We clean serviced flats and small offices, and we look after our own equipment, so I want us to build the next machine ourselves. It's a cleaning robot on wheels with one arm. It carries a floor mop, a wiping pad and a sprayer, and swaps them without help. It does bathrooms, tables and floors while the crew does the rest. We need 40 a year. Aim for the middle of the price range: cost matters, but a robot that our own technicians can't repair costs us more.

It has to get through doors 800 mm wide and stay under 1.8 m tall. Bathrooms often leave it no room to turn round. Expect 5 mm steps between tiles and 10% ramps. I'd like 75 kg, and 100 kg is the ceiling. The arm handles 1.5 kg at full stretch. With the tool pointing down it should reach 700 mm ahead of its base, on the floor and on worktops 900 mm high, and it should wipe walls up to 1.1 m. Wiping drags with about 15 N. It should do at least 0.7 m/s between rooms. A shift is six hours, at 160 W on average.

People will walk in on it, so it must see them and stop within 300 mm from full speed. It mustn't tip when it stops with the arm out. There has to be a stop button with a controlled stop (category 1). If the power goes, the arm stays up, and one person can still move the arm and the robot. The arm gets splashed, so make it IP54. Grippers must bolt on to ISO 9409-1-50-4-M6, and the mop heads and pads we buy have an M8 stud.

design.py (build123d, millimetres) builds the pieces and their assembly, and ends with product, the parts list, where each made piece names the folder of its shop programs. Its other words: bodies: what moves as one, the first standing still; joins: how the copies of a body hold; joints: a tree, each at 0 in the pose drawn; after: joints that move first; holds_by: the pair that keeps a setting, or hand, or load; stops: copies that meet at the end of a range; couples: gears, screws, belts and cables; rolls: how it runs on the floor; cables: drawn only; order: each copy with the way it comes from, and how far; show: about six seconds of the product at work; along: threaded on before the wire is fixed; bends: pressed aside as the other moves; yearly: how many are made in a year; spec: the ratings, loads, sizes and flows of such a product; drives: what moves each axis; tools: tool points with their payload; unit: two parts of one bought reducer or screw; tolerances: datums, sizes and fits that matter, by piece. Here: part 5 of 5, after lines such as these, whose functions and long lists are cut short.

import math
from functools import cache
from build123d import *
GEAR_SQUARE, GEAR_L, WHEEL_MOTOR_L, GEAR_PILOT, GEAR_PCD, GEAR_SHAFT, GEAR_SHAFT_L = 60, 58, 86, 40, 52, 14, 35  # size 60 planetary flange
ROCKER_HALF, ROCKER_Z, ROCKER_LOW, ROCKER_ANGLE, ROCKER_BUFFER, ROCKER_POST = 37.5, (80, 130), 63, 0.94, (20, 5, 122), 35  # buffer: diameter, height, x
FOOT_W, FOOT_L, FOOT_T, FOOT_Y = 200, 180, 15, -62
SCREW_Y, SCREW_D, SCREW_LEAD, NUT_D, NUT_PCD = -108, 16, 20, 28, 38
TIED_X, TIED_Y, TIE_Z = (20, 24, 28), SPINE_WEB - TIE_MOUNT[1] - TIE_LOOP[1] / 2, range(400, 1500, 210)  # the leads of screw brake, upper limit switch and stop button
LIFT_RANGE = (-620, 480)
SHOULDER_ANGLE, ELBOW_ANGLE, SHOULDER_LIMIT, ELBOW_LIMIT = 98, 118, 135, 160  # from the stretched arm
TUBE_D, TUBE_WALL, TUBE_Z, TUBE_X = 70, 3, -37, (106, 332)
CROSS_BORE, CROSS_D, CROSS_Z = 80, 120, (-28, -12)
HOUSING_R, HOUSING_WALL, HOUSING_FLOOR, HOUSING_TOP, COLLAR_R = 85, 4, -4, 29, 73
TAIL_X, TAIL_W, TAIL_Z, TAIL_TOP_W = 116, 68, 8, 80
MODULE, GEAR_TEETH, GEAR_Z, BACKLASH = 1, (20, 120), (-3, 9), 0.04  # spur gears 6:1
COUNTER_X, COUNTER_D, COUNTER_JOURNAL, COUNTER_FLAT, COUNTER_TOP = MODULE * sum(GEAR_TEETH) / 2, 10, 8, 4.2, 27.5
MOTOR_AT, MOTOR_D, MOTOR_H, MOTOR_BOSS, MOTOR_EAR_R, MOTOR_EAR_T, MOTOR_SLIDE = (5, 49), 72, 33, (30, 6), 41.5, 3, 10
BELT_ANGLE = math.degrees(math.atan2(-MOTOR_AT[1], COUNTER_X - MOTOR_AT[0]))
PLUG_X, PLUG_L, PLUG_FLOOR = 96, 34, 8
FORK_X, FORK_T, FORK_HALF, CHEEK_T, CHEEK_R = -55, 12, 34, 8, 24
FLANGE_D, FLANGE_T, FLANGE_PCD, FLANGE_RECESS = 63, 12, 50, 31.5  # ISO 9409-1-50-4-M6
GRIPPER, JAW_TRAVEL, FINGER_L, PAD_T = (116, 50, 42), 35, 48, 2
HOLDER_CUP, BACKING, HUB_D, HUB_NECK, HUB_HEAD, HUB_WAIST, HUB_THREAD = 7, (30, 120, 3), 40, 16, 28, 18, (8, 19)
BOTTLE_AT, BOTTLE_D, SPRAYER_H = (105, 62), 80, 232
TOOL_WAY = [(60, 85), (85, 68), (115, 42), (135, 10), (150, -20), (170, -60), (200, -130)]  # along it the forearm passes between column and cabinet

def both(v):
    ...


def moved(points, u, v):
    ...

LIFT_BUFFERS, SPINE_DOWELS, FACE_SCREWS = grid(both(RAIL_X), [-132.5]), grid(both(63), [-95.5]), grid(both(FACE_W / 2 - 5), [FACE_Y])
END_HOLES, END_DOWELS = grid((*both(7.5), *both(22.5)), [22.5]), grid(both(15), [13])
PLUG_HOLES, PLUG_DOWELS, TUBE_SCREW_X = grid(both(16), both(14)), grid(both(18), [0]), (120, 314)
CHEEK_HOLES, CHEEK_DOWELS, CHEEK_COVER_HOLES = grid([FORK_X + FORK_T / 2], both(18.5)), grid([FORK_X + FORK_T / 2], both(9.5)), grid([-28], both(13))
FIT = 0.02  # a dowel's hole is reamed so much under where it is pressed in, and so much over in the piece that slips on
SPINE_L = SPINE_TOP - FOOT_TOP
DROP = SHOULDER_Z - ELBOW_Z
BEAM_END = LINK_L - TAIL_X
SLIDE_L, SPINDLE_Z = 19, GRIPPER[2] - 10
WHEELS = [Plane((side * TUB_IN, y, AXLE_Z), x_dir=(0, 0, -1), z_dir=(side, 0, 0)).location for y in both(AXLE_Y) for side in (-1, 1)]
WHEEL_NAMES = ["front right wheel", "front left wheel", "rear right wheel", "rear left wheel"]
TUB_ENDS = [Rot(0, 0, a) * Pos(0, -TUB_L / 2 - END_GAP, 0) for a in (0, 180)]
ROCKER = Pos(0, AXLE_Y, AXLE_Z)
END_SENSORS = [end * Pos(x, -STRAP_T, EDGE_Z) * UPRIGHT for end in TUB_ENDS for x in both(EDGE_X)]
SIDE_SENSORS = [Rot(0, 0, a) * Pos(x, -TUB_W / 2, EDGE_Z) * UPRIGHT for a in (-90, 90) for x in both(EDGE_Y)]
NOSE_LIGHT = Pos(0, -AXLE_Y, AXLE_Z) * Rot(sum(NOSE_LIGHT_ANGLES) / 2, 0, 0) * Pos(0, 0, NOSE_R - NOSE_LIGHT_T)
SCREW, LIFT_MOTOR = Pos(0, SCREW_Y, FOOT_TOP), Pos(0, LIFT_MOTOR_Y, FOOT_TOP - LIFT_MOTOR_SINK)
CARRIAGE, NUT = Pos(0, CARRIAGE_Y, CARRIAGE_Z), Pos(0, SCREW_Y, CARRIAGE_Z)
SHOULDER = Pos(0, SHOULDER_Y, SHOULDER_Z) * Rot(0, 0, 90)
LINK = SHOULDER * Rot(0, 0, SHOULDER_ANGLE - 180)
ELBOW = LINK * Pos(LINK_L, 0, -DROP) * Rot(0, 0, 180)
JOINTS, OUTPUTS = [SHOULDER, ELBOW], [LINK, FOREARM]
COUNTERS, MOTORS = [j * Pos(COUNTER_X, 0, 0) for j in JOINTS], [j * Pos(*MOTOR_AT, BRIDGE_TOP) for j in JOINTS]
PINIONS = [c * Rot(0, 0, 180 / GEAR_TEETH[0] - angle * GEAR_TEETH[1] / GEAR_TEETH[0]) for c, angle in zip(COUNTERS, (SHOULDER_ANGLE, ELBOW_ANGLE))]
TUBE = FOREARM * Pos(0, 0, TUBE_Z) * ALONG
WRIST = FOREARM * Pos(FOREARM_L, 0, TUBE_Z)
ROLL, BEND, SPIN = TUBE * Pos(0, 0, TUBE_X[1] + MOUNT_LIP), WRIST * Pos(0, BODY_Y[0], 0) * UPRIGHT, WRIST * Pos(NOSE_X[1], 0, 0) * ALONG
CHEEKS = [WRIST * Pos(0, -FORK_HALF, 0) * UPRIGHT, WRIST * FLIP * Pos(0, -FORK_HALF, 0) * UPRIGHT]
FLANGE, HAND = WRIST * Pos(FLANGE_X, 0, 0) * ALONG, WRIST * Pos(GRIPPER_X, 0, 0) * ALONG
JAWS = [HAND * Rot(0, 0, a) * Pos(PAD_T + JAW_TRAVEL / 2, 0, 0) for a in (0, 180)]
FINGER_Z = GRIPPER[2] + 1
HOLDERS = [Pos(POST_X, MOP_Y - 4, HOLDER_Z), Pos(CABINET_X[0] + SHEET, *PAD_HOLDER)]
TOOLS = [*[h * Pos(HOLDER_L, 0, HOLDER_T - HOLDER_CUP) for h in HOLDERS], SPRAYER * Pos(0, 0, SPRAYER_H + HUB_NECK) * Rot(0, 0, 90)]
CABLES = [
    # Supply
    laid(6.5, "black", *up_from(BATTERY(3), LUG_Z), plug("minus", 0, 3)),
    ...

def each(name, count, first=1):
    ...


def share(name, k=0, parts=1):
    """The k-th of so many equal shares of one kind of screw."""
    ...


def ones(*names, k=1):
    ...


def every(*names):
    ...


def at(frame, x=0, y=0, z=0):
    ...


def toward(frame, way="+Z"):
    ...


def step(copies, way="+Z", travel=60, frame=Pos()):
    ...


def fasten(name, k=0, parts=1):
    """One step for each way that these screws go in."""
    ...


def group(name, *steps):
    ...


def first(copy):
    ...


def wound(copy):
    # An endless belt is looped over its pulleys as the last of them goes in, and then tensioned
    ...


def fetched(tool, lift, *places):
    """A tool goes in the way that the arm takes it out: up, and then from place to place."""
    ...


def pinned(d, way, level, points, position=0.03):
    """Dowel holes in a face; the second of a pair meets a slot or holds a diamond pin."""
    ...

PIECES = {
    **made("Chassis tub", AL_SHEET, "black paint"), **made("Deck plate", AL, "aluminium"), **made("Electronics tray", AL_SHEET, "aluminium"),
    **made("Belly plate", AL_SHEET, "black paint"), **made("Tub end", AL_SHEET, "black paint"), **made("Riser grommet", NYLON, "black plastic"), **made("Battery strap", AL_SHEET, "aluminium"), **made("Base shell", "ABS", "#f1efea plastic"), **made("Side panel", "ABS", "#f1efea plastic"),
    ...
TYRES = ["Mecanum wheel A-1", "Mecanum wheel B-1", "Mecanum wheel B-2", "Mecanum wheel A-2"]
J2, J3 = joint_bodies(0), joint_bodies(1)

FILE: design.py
BODIES = {
    "base": ["Chassis tub-1"],
    **{name: [TYRES[k], *ones("Wheel shaft", "Axle washer", "Axle screw", "Wheel cover", k=k + 1), *share("Wheel cover screw", k, 4)] for k, name in enumerate(WHEEL_NAMES)},
    "rear axle": ["Axle beam-1", *each("Axle end", 2), *each("Pivot bush", 2), *each("Wheel gearmotor", 2, 3), *share("Gearmotor screw", 1, 2)],
    "lift rotor": ones("Lift rotor", "Lift motor pulley") + ones("Pulley washer", "Pulley end screw", k=2),
    "lift screw": ones("Ball screw", "Support inner rings", "Screw locknut", "Lift screw pulley", "Pulley key", "Pulley washer", "Pulley end screw", "Screw brake disc", "Top bearing inner"),
    "carriage": [*ones("Carriage", "Drag chain moving end", "Nut block", "Ball nut", "Boom", "Boom sleeve", "Shoulder cover", "Light board", "Light ring", "Shoulder lid", "Light gasket", "Shoulder gasket"), *each("Rail block", 4), *each("Face glide", 4), *each("Yoke dowel", 2),
                 *every("Block screw", "Nut screw", "Nut block screw", "Chain end screw", "Yoke screw", "Boom screw", "Sleeve screw"), *J2[0]],
    "shoulder countershaft": J2[2], "shoulder rotor": J2[3],
    "middle link": [*ones("Middle link", "Link lid", "Link cover", "Elbow cover", "Elbow lid", "Elbow gasket"), *every("Link screw", "Link lid screw", "Link cover screw"), *J2[1], *J3[0]],
    "elbow countershaft": J3[2], "elbow rotor": J3[3],
    "forearm": [*ones("Forearm hub", "Forearm cover", "Forearm plug", "Plug bush", "Forearm tube", "Roll mount", "Wrist actuator"), *each("Plug dowel", 2),
                *every("Forearm cover screw", "Plug screw", "Tube screw", "Mount screw"), *share("Actuator screw", 0, 3), *J3[1]],
    "fork": [*ones("Fork base", "Drive cheek", "Pivot cheek", "Cheek bush", "Wrist bearing inner"), *each("Wrist actuator output", 2), *each("Wrist cover", 2), *each("Cheek dowel", 4),
             *every("Fork screw", "Bend screw", "Cheek screw", "Wrist cover screw")],
    "wrist": [*ones("Wrist body", "Wrist bearing outer", "Spin actuator"), "Wrist actuator-2", *share("Actuator screw", 1, 3), *share("Actuator screw", 2, 3)],
    "gripper": [*ones("Tool flange", "Flange bush", "Spin actuator output", "Flange pin", "Gripper body"), *every("Flange screw", "Gripper screw")],
    "gripper spindle": ["Gripper spindle-1"],
    **{name: [*ones("Gripper jaw", "Finger", "Finger pad", k=k + 1), *share("Finger screw", k, 2)] for k, name in enumerate(("first jaw", "second jaw"))},
}


def joint(name, kind, carrier, moves, frame, way="+Z", span=None):
    return {"name": name, "type": kind, "on": carrier, "moves": moves, "at": at(frame), "axis": toward(frame, way), **({"range": list(span)} if span else {})}


def joint_steps(k):
    """A joint module is built on the bench. Its gears are lowered in mesh. The motor goes in last: down into the slack belt, and then away from the countershaft."""
    n, j = k + 1, JOINTS[k]
    lower, upper = ones("Counter bearing inner", "Counter bearing outer", k=2 * k + 1), ones("Counter bearing inner", "Counter bearing outer", k=2 * k + 2)
    slide = [round(MOTOR_SLIDE * v, 3) for v in toward(j * Rot(0, 0, BELT_ANGLE), "+X")]
    return [
        group(f"ring {n}", first(f"Clamp ring-{n}"), step(f"Lip seal-{n}", "-Z", 10)),
        group(f"counter {n}", first(f"Countershaft-{n}"), step(f"Counter pulley-{n}", "+Z", 25), step(f"Counter pulley set screw-{n}", "+X", 30, PINIONS[k]), step(lower, "-Z", 10), step(upper, "+Z", 10)),
        group(f"gears {n}", first(f"Output gear-{n}"), step(f"Slip ring coupling-{n}", "-Z", 10), step(f"@counter {n}", "+X", 40, j)),
        group(f"bridge {n}", first(f"Joint bridge-{n}"), step(f"Encoder head-{n}", "-Z", 20), *fasten("Encoder screw", k, 2),
              step(ones("Slip ring", "Slip ring rotor", k=n), "-Z", 20), *fasten("Slip ring screw", k, 2), step(each("Driver spacer", 4, 4 * k + 1))),
        group(f"motor {n}", first(ones("Joint motor stator", "Joint motor rotor", k=n)), step(f"Motor pinion-{n}", "-Z", 20)),
        group(f"joint {n}", first(f"Joint housing-{n}"), step(ones("Link dowel", "Link diamond pin", k=n), "+X", 20, j), step(each("Bridge dowel", 2, 2 * k + 1)),
              step(ones("Joint bearing outer", "Joint bearing inner", k=n), "-Z", 30), step(f"@ring {n}", "-Z", 20), *fasten("Ring screw", k, 2), step(f"Hollow shaft-{n}", "-Z", 30),
              step(f"@gears {n}"), *fasten("Gear screw", k, 2), step(f"Encoder ring-{n}"), step(f"Motor belt-{n}"),
              step(f"@bridge {n}"), *fasten("Bridge screw", k, 2), *fasten("Tail screw", k, 2), {"put": [f"@motor {n}"], "path": [slide, [0, 0, 60]]}, *fasten("Motor screw", k, 2),
              step(f"Joint driver board-{n}"), *fasten("Driver screw", k, 2), step(each("Joint buffer", 2, 2 * k + 1), "-Z", 30)),
    ]


def gearmotor_steps(k):
    """The front ones come from the tub's end, the rear ones from under their beam."""
    side = toward(WHEELS[k])[0]
    return [{"put": ones("Wheel gearmotor", "Wheel shaft", k=k + 1), "path": [[-side * (GEAR_SHAFT_L + 1), 0, 0], [0, -100, 0] if k < 2 else [0, 0, -70]]}, *fasten("Gearmotor screw", k, 4)]


def sensor_steps(k):
    sensor = (END_SENSORS + SIDE_SENSORS)[k]
    from_above = {"put": share("Edge sensor screw", k, 8), "path": [[45 * v for v in toward(sensor, "-Z")], [0, 0, 120]]}
    return [step(f"Floor edge sensor-{k + 1}", "+Z", 20, sensor), *(fasten("Edge sensor screw", k, 8) if sensor in END_SENSORS else [from_above])]


ORDER = [
    first("Chassis tub-1"), step(each("Clinch nut", 8), "-Z", 10), step(each("Clinch nut", 8, 9), "+Z", 10), step(each("Jack pad", 4), "-Z", 10), *gearmotor_steps(0), *gearmotor_steps(1),
    group("axle", first("Axle beam-1"), step("Axle end-1", "-X", 20), step("Axle end-2", "+X", 20), step("Pivot bush-1", "+Y", 20), step("Pivot bush-2", "-Y", 20), *gearmotor_steps(2), *gearmotor_steps(3)),
    step("@axle", "+X", 400), step("Axle pivot-1", "+Z", 100), step("Pivot pin-1", "+Y", 100), step("Pivot set screw-1", "-Z", 40),
    *[s for k in range(4, 8) for s in sensor_steps(k)],
    *[s for k, end in enumerate(TUB_ENDS) for s in (group(f"end {k + 1}", first(f"Tub end-{k + 1}"), *sensor_steps(2 * k), *sensor_steps(2 * k + 1)), step(f"@end {k + 1}", "-Y", 30, end))], *fasten("Tub end screw"),
    group("electronics", first("Electronics tray-1"), step(each("Wheel driver", 2) + ones("Inertial sensor", "Sensor box")), *fasten("Unit screw")), step("@electronics", "-Z", 40), *fasten("Tray screw"),
    group("strap", first("Battery strap-1"), step("Battery pad-1", "-Z", 120)),
    group("belly", first("Belly plate-1"), step(each("Battery stop", 2)), *fasten("Battery stop screw"), step("Battery-1"), step("@strap", "+Z", 130), *fasten("Strap screw")), step("@belly", "-Z", 130), *fasten("Belly screw"),
    group("deck", first("Deck plate-1"), step(each("Axle buffer post", 2), "-Z", 20), step(each("Axle buffer", 2), "-Z", 20)), step("@deck"), *fasten("Deck screw"), *fasten("Pivot screw"),
    step(each("Foot dowel", 2) + each("Shell spacer", 4) + each("Shell rest", 4) + each("Bay pillar", 4)),

    group("screw", first(ones("Ball screw", "Ball nut")), step("Nut block-1", "+Z", 700), *fasten("Nut screw"), step("Drag chain moving end-1", "+Y", 20), *fasten("Chain end screw"),
          step(ones("Screw brake", "Screw brake disc"), "+Z", 50), step(ones("Top bearing inner", "Top bearing outer"), "+Z", 15)),
    group("head", first("Top plate-1"), step("Top laser scanner-1"), *fasten("Puck screw"), step(each("Upper buffer post", 2), "-Z", 20), step(each("Lift buffer", 2, 3), "-Z", 20)),
    group("spine", first("Column spine-1"), step(each("Spine dowel", 2), "-Z", 20), step(each("Spine dowel", 2, 3), "+Z", 20),
          step(each("Profile rail", 2), "-Y", 30), *fasten("Rail screw"), step("Drag chain fixed end-1", "+Z", 720), *fasten("Chain screw"),
          step(each("Rail block", 4)[::2], "+Z", 720), step(each("Rail block", 4)[1::2], "+Z", 720), step(each("Limit switch", 2), "-Y", 40), *fasten("Limit switch screw"),
          step(each("Cable tie", len(TIE_Z)), "-Y", 90)),
    group("face", first("Dark face-1"), step("Face rail-1", "-X", 20), step("Face rail-2", "+X", 20), step("Brush strip-1", "-X", 20), step("Brush strip-2", "+X", 20)),
    group("lift motor", first(ones("Lift motor", "Lift rotor")), step("Lift motor pulley-1", "-Z", 35), step("Pulley washer-2", "-Z", 10), *fasten("Pulley end screw", 1, 2)),
    # The lift motor is drawn back against its belt before its screws are tightened; a key passes beside the belt.
    group("column", first("Foot plate-1"), step("@lift motor"), step(ones("Screw support", "Support inner rings")), *fasten("Support screw"),
          step(each("Lower buffer post", 2)), step(each("Lift buffer", 2)), step("@spine", "+Z", 140), *fasten("Spine screw"), step("@screw", "+Z", 1450),
          step("Screw locknut-1", "-Z", 40), step("Pulley key-1", "+X", 10), step("Lift screw pulley-1", "-Z", 35), step("Pulley washer-1", "-Z", 10), *fasten("Pulley end screw", 0, 2), wound("Lift belt-1"), *fasten("Lift motor screw"),
          step("Carriage-1", "-Y"), *fasten("Block screw"), *fasten("Nut block screw"), step(each("Face glide", 4), "-Y", 10),
          step("@head", "+Z", 90), *fasten("Top screw"), *fasten("Screw brake screw"), step("@face", "-Y", 60), *fasten("Face screw"), *fasten("Face guide screw")),
    step("@column", "+Z", 100), *fasten("Foot screw"),
    group("shell", first("Base shell-1"), step("Side panel-1", "-X", 20), step("Side panel-2", "+X", 20), step("Nose light-1", "+Z", 20, NOSE_LIGHT)),
    step("@shell", "+Z", 1620), *fasten("Shell screw"), step("Front laser scanner-1"), *fasten("Scanner screw"),
    *[step(copy, "+Z", 80, w) for k, w in enumerate(WHEELS) for copy in (TYRES[k], *ones("Axle washer", "Axle screw", "Wheel cover", k=k + 1))], *fasten("Wheel cover screw"),
    group("column cover", first("Column cover-1"), step(ones("Emergency stop button", "Reset button"), "+Y", 40), step(each("Button nut", 2), "-Y", 40)),
    step("@column cover", "+Y", 150), *fasten("Column screw"),
    group("cap", first("Column cap-1"), step("Depth camera-1", "-Z", 20), *fasten("Camera screw")), step("@cap", "+Z", 240), *fasten("Cap screw"), step(ones("Key plug", "Lift key"), "+Z", 90),
    *joint_steps(0), *joint_steps(1),
    group("shoulder", first("Boom-1"), step("Boom sleeve-1", "-X", 70, SHOULDER), *fasten("Sleeve screw"), step("@joint 1", "-X", 60, SHOULDER), step(share("Boom screw"), "+X", 90, SHOULDER)),
    step(each("Yoke dowel", 2), "-Y", 20), step("@shoulder", "-Y", 40), {"put": share("Yoke screw"), "path": [[0, -30, 0], [0, 0, 120]]},
    group("link", first("Middle link-1"), step("Stop pin-1"), step("@joint 2", "+X", 30, LINK), *fasten("Link screw"), step("Link lid-1"), *fasten("Link lid screw")),
    step("@link", "-Z", 50), *fasten("Hub screw", 0, 2), step("Link cover-1", "-Z"), *fasten("Link cover screw"),
    group("hub", first("Forearm hub-1"), step("Stop pin-2")), step("@hub", "-Z", 40), *fasten("Hub screw", 1, 2), step("Forearm cover-1", "-Z", 80), *fasten("Forearm cover screw"),
    step(each("Plug dowel", 2), "+Z", 30, TUBE), step("Forearm plug-1", "+Z", 30, TUBE), *fasten("Plug screw"), step("Plug bush-1", "+Z", 40, TUBE),
    group("wrist", first("Wrist body-1"), step(ones("Wrist bearing inner", "Wrist bearing outer"), "-Y", 65, WRIST), step(ones("Wrist actuator", "Wrist actuator output", k=2), "+Z", 50, BEND), *fasten("Actuator screw", 1, 3),
          step(ones("Spin actuator", "Spin actuator output"), "+Z", 40, SPIN), *fasten("Actuator screw", 2, 3), step("Drive cheek-1", "+Z", 20, BEND), *fasten("Bend screw")),
    group("forearm", first("Forearm tube-1"), step("Roll mount-1", "+Z", 40, TUBE), *fasten("Mount screw"), step(ones("Wrist actuator", "Wrist actuator output"), "+Z", 50, TUBE), *fasten("Actuator screw", 0, 3),
          step("Fork base-1", "+Z", 20, TUBE), *fasten("Fork screw"), *[step(each("Cheek dowel", 2, 2 * k + 1), "+Z", 20, c) for k, c in enumerate(CHEEKS)],
          step("@wrist", "+Z", 80, CHEEKS[0]), step("Pivot cheek-1", "+Z", 20, CHEEKS[1]), *fasten("Cheek screw"), step("Cheek bush-1", "+Z", 20, CHEEKS[1]),
          step("Wrist cover-1", "+Y", 60, WRIST), step("Wrist cover-2", "-Y", 60, WRIST), *fasten("Wrist cover screw"),
          step("Tool flange-1", "+Z", 20, HAND), *fasten("Flange screw"), step(ones("Flange pin", "Flange bush"), "+Z", 20, HAND),
          step([*ones("Gripper body", "Gripper spindle"), *each("Gripper jaw", 2)], "+Z", 20, HAND), step(share("Gripper screw"), "+Z", 60, HAND),
          step(each("Finger", 2), "+Z", 20, HAND), *fasten("Finger screw"), *[step(f"Finger pad-{k + 1}", "-X", 10, j) for k, j in enumerate(JAWS)]),
    step("@forearm", "+Z", 40, TUBE), *fasten("Tube screw"),
    step("Elbow cover-1", "+Z", 90), step("Shoulder cover-1", "+Z", 90), step(share("Drum screw"), "+Z", 50),
    group("elbow lid", first("Elbow lid-1"), step("Elbow gasket-1", "-Z", 10)), step("@elbow lid"),
    group("light", first("Light board-1"), step("Light ring-1")), step("Light gasket-1"), step("@light"),
    group("shoulder lid", first("Shoulder lid-1"), step("Shoulder gasket-1", "-Z", 10)), step("@shoulder lid"),
    group("bay", first("Bay plate-1"), step(each("Cabinet post", 4)), *fasten("Post screw"), step(ones("Computer", "Converter", "Safety relay", "Brake chopper", "Precharge resistor") + each("Contactor", 2)), *fasten("Bay screw"),
          step(each("Power board spacer", 4)), step("Power board-1"), *fasten("Power board screw"), step("Power cover-1", "+Z", 70), *fasten("Power cover screw"),
          step(ones("Main switch", "Charge socket"), "+Y", 40), *fasten("Panel screw")),
    step("Riser grommet-1"), step("@bay"), step(share("Pillar screw"), "+Z", 160),
    group("cabinet", first("Cabinet tray-1"), step("Cabinet side-1", "+X", 40), step("Cabinet back-1", "+Z", 170),
          step(each("Cabinet rivet", 3), "+X", 10), step(each("Cabinet rivet", 4, 4), "+Y", 10), step(each("Cabinet rivet", 3, 8), "-Y", 10),
          step(each("Side laser scanner", 2), "-Z", 20), step(each("Small sealing washer", 4), "+Z", 10), *fasten("Side scanner screw"),
          step("Bottle cradle-1"), step(each("Small sealing washer", 2, 5), "-Z", 10), *fasten("Cradle screw"), step(each("Cradle nut", 2), "+Z", 15),
          *[step(f"Tool holder-{k + 1}", "+X", 20, h) for k, h in enumerate(HOLDERS)], step(each("Holder backing", 2), "-X", 20), *fasten("Holder screw")),
    {"put": ["@cabinet"], "path": [[0, 0, 10], [0, 320, 0]]},
    *[s for name in ("Large sealing washer", "Cabinet screw") for s in (step(each(name, 2), "+Z", 180), {"put": each(name, 2, 3), "path": [[0, 0, 110], [0, -300, 0]]})], step("Cabinet top-1", "+Z", 80), *fasten("Cabinet top screw"),
    group("mop", first("Tool hub-1"), step("Strip mop-1", "-Z", 20)), {"put": ["@mop"], "path": [[0, 0, HOLDER_CUP + 1], [120, 0, 0]]},
    step("Canister-1", "+Z", 170), group("sprayer", first("Tool hub-3"), step("Spray bottle-1", "-Z", 20)), fetched("@sprayer", 90, BOTTLE_AT, *TOOL_WAY[2:]),
    group("pad", first("Tool hub-2"), step("Wiping pad-1", "-Z", 20)), fetched("@pad", HOLDER_CUP + 1, at(TOOLS[1]), at(TOOLS[1], 42), *TOOL_WAY),
]

# Glue is solvent cement on the ABS shell, retaining compound on shafts, bearing seats and the flange's m6 pin in its H7 hole, a bead of neutral silicone between light ring and board, and cyanoacrylate or tape elsewhere.
# The k5 journals that bearings are pressed on are drawn at their nominal sizes
JOINS = [
    *[[c, "Chassis tub-1", "press"] for c in each("Clinch nut", 16)], *[[c, "Deck plate-1", "press"] for c in each("Foot dowel", 2)],
    *[[c, "Base shell-1", "glue"] for c in [*each("Side panel", 2), "Nose light-1"]], *[[c, "Carriage-1", "press"] for c in each("Yoke dowel", 2)],
    *[[c, "Axle beam-1", "weld"] for c in each("Axle end", 2)], *[[c, "Axle beam-1", "press"] for c in each("Pivot bush", 2)],
    ["Battery pad-1", "Battery strap-1", "glue"], ["Top bearing inner-1", "Ball screw-1", "press"], ["Wrist bearing outer-1", "Wrist body-1", "glue"],
    ["Flange pin-1", "Tool flange-1", "glue"], *[[f"Brush strip-{n}", f"Face rail-{n}", "glue"] for n in (1, 2)],
    *[[c, "Column spine-1", "press"] for c in each("Spine dowel", 4)], *[[c, "Column spine-1", "glue"] for c in each("Cable tie", len(TIE_Z))],
    *[[c, "Forearm hub-1", "press"] for c in [*each("Plug dowel", 2), "Stop pin-2"]], ["Stop pin-1", "Middle link-1", "press"], *[[c, "Fork base-1", "press"] for c in each("Cheek dowel", 4)],
    *[[c, f"Joint housing-{k + 1}", "press"] for k in (0, 1) for c in ones("Link dowel", "Link diamond pin", k=k + 1) + each("Bridge dowel", 2, 2 * k + 1)],
    *[[c, f"Countershaft-{k + 1}", "press"] for k in (0, 1) for c in each("Counter bearing inner", 2, 2 * k + 1)],
    *[[*ones(a, b, k=n), how] for n in (1, 2) for a, b, how in (("Lip seal", "Clamp ring", "press"), ("Encoder ring", "Output gear", "glue"), ("Motor pinion", "Joint motor rotor", "glue"),
                                                               ("Slip ring coupling", "Output gear", "press"), ("Slip ring rotor", "Slip ring coupling", "press"),
                                                               ("Counter pulley", "Countershaft", "glue"), ("Finger pad", "Finger", "glue"), ("Tool hub", "Tool holder", "rests"))],
    *[[f"{bush} bush-1", f"{piece}-1", "glue"] for bush, piece in (("Plug", "Forearm plug"), ("Cheek", "Pivot cheek"), ("Flange", "Tool flange"))],
    ["Key plug-1", "Column cap-1", "press"], ["Lift key-1", "Column cap-1", "rests"],
    ["Shoulder lid-1", "Shoulder cover-1", "snap"], ["Elbow lid-1", "Elbow cover-1", "snap"], ["Elbow gasket-1", "Elbow lid-1", "glue"], ["Shoulder gasket-1", "Shoulder lid-1", "glue"],
    ["Light gasket-1", "Shoulder cover-1", "glue"], ["Light ring-1", "Light board-1", "glue"], ["Dark face-1", "Foot plate-1", "rests"], ["Canister-1", "Cabinet tray-1", "rests"], ["Spray bottle-1", "Bottle cradle-1", "rests"],
]

product = {
    "name": "Single-arm mobile cleaning robot",
    "yearly": 40,
    "pieces": PIECES,
    "bodies": BODIES,
    "joins": JOINS,
    "joints": [
        {**joint("rear axle", "hinge", "base", "rear axle", ROCKER, "+Y", both(ROCKER_ANGLE)), "holds_by": "load"},
        *[{"name": name, "type": "hinge", "on": "rear axle" if "rear" in name else "base", "moves": name, "at": at(w), "axis": [1, 0, 0]} for name, w in zip(WHEEL_NAMES, WHEELS)],
        # The arm leaves the cabinet before the lift runs; the controller keeps it clear of column, cabinet and deck.
        {**joint("lift", "slide", "base", "carriage", NUT, span=LIFT_RANGE), "after": {"shoulder": -SHOULDER_ANGLE, "elbow": -ELBOW_ANGLE}},
        joint("lift screw", "hinge", "base", "lift screw", SCREW), joint("lift rotor", "hinge", "base", "lift rotor", LIFT_MOTOR),
        joint("shoulder", "hinge", "carriage", "middle link", SHOULDER, span=[v - SHOULDER_ANGLE for v in both(SHOULDER_LIMIT)]),
        joint("elbow", "hinge", "middle link", "forearm", ELBOW, span=[v - ELBOW_ANGLE for v in both(ELBOW_LIMIT)]),
        *[joint(f"{name} {part}", "hinge", carrier, f"{name} {part}", frames[k]) for k, (name, carrier) in enumerate((("shoulder", "carriage"), ("elbow", "middle link")))
          for part, frames in (("countershaft", COUNTERS), ("rotor", MOTORS))],
        joint("wrist roll", "hinge", "forearm", "fork", WRIST, "+X", both(180)), joint("wrist bend", "hinge", "fork", "wrist", WRIST, "+Y", both(100)),
        joint("tool spin", "hinge", "wrist", "gripper", SPIN),
        joint("grip", "slide", "gripper", "first jaw", JAWS[0], "+X", both(JAW_TRAVEL / 2)), joint("second jaw", "slide", "gripper", "second jaw", JAWS[1], "+X", both(JAW_TRAVEL / 2)),
        joint("gripper spindle", "hinge", "gripper", "gripper spindle", HAND * Pos(0, 0, SPINDLE_Z), "+X"),
    ],
    "stops": [{"joint": "rear axle", "at": side * ROCKER_ANGLE, "between": ["Axle beam-1", buffer]} for side, buffer in zip((1, -1), each("Axle buffer", 2))],
    "bends": [[strip, "Carriage-1"] for strip in each("Brush strip", 2)],
    "couples": [
        {"follows": "lift screw", "drive": "lift", "ratio": -360 / SCREW_LEAD, "between": ["Ball screw-1", "Ball nut-1"], "unit": True},
        {"follows": "lift rotor", "drive": "lift screw", "between": ["Lift motor pulley-1", "Lift screw pulley-1"], "belt": "Lift belt-1"},
        *[couple for n, name in ((1, "shoulder"), (2, "elbow")) for couple in (
            {"follows": f"{name} countershaft", "drive": name, "ratio": -GEAR_TEETH[1] / GEAR_TEETH[0], "between": ones("Countershaft", "Output gear", k=n)},
            {"follows": f"{name} rotor", "drive": f"{name} countershaft", "between": ones("Motor pinion", "Counter pulley", k=n), "belt": f"Motor belt-{n}"})],
        {"follows": "gripper spindle", "drive": "grip", "ratio": -360, "between": ["Gripper spindle-1", "Gripper jaw-1"], "unit": True},
        {"follows": "second jaw", "drive": "gripper spindle", "ratio": -1 / 360, "between": ["Gripper jaw-2", "Gripper spindle-1"], "unit": True},
    ],
    "drives": [
        *[{"joint": name, "by": ones("Wheel gearmotor", "Wheel shaft", k=k + 1), "rated": 10, "peak": 20, "speed": 490, "brake": True} for k, name in enumerate(WHEEL_NAMES)],
        {"joint": "lift", "by": ones("Lift motor", "Lift rotor"), "rated": 400, "peak": 900, "speed": 250, "brake": True},
        {"joint": "shoulder", "by": ones("Joint motor stator", "Joint motor rotor"), "rated": 20, "peak": 30, "speed": 90, "brake": True},
        {"joint": "elbow", "by": ones("Joint motor stator", "Joint motor rotor", k=2), "rated": 20, "peak": 30, "speed": 120, "brake": True},
        {"joint": "wrist roll", "by": ones("Wrist actuator", "Wrist actuator output"), "rated": 6, "peak": 14, "speed": 180, "brake": True},
        {"joint": "wrist bend", "by": ones("Wrist actuator", "Wrist actuator output", k=2), "rated": 6, "peak": 14, "speed": 180, "brake": True},
        {"joint": "tool spin", "by": ones("Spin actuator", "Spin actuator output"), "rated": 1.5, "peak": 4, "speed": 1200},
        {"joint": "grip", "by": ones("Gripper body", "Gripper spindle"), "rated": 60, "peak": 90, "speed": 25},
    ],
    "tools": [{"on": "Gripper body-1", "at": at(HAND, z=FINGER_Z + FINGER_L - 17), "payload_kg": 1.5}],
    "rolls": {"along": [0, -1, 0], "wheels": [[name, tyre] for name, tyre in zip(WHEEL_NAMES, TYRES)]},
    "tolerances": {
        "Joint housing": {"general": "ISO 2768-mK", "datums": [[0, CROSS_D / 2 - 2, CROSS_Z[1]], [0, CROSS_D / 2, sum(CROSS_Z) / 2]],
                          "features": [{"at": [0, CROSS_D / 2, sum(CROSS_Z) / 2], "size": "H7", "ra": 0.8}, {"at": [COUNTER_X, 9.5, HOUSING_FLOOR - 3], "size": "H7", "position": 0.05},
                                       *pinned(5 - FIT, "+X", TAIL_X, END_DOWELS)]},
        "Column spine": {"features": pinned(5 - FIT, "-Z", 0, SPINE_DOWELS, 0.13) + pinned(5 - FIT, "+Z", SPINE_L, SPINE_DOWELS, 0.13)},  # reamed in a jig that lies on the rail seats
        "Foot plate": {"features": pinned(5 + FIT, "+Z", FOOT_T, SPINE_DOWELS[:1])}, "Top plate": {"features": pinned(5 + FIT, "-Z", 0, SPINE_DOWELS[:1])},
        "Boom": {"features": pinned(5 + FIT, "-X", TAIL_X, END_DOWELS)}, "Middle link": {"features": pinned(5 + FIT, "+X", BEAM_END, moved(END_DOWELS, 0, -DROP))},
        "Forearm hub": {"features": pinned(5 - FIT, "+X", PLUG_X, moved(PLUG_DOWELS, 0, TUBE_Z))}, "Forearm plug": {"features": pinned(5 + FIT, "-Z", 0, PLUG_DOWELS[:1])},
        "Fork base": {"features": pinned(5 - FIT, "+Y", FORK_HALF, CHEEK_DOWELS) + pinned(5 - FIT, "-Y", -FORK_HALF, CHEEK_DOWELS)},
        **{cheek: {"features": pinned(5 + FIT, "+Z", CHEEK_T, CHEEK_DOWELS[:1])} for cheek in ("Drive cheek", "Pivot cheek")},
        "Tool flange": {"general": "ISO 2768-mK", "datums": [[FLANGE_RECESS / 2 + 2, 0, FLANGE_T], [FLANGE_RECESS / 2, 0, FLANGE_T - 3]],
                        "features": [{"at": [FLANGE_RECESS / 2, 0, FLANGE_T - 3], "size": "H7"}, {"at": [0, FLANGE_PCD / 2, FLANGE_T - 3], "d": 6, "size": "H7", "position": 0.03}]},
    },
    "cables": CABLES,
    "order": ORDER,
    "show": [
        {"light": True, "seconds": 0.2},
        {"move": {"roll": 300, "shoulder": -10, "elbow": 6}, "seconds": 0.7},
        {"move": {"shoulder": -30, "elbow": 16}, "seconds": 0.4},
        {"move": {"shoulder": -65, "elbow": 33}, "seconds": 0.6},
        {"move": {"shoulder": -135, "elbow": -40}, "seconds": 1},
        {"move": {"lift": -577, "wrist bend": 90, "grip": (HUB_WAIST - JAW_TRAVEL) / 2}, "seconds": 2.3},
        {"move": {"shoulder": -75, "elbow": -170, "wrist roll": 8, "tool spin": 1080}, "seconds": 1.5},
    ],
    "spec": {"grams": 75000, "volts": 25.6, "watts": 160, "run_hours": 6},
}
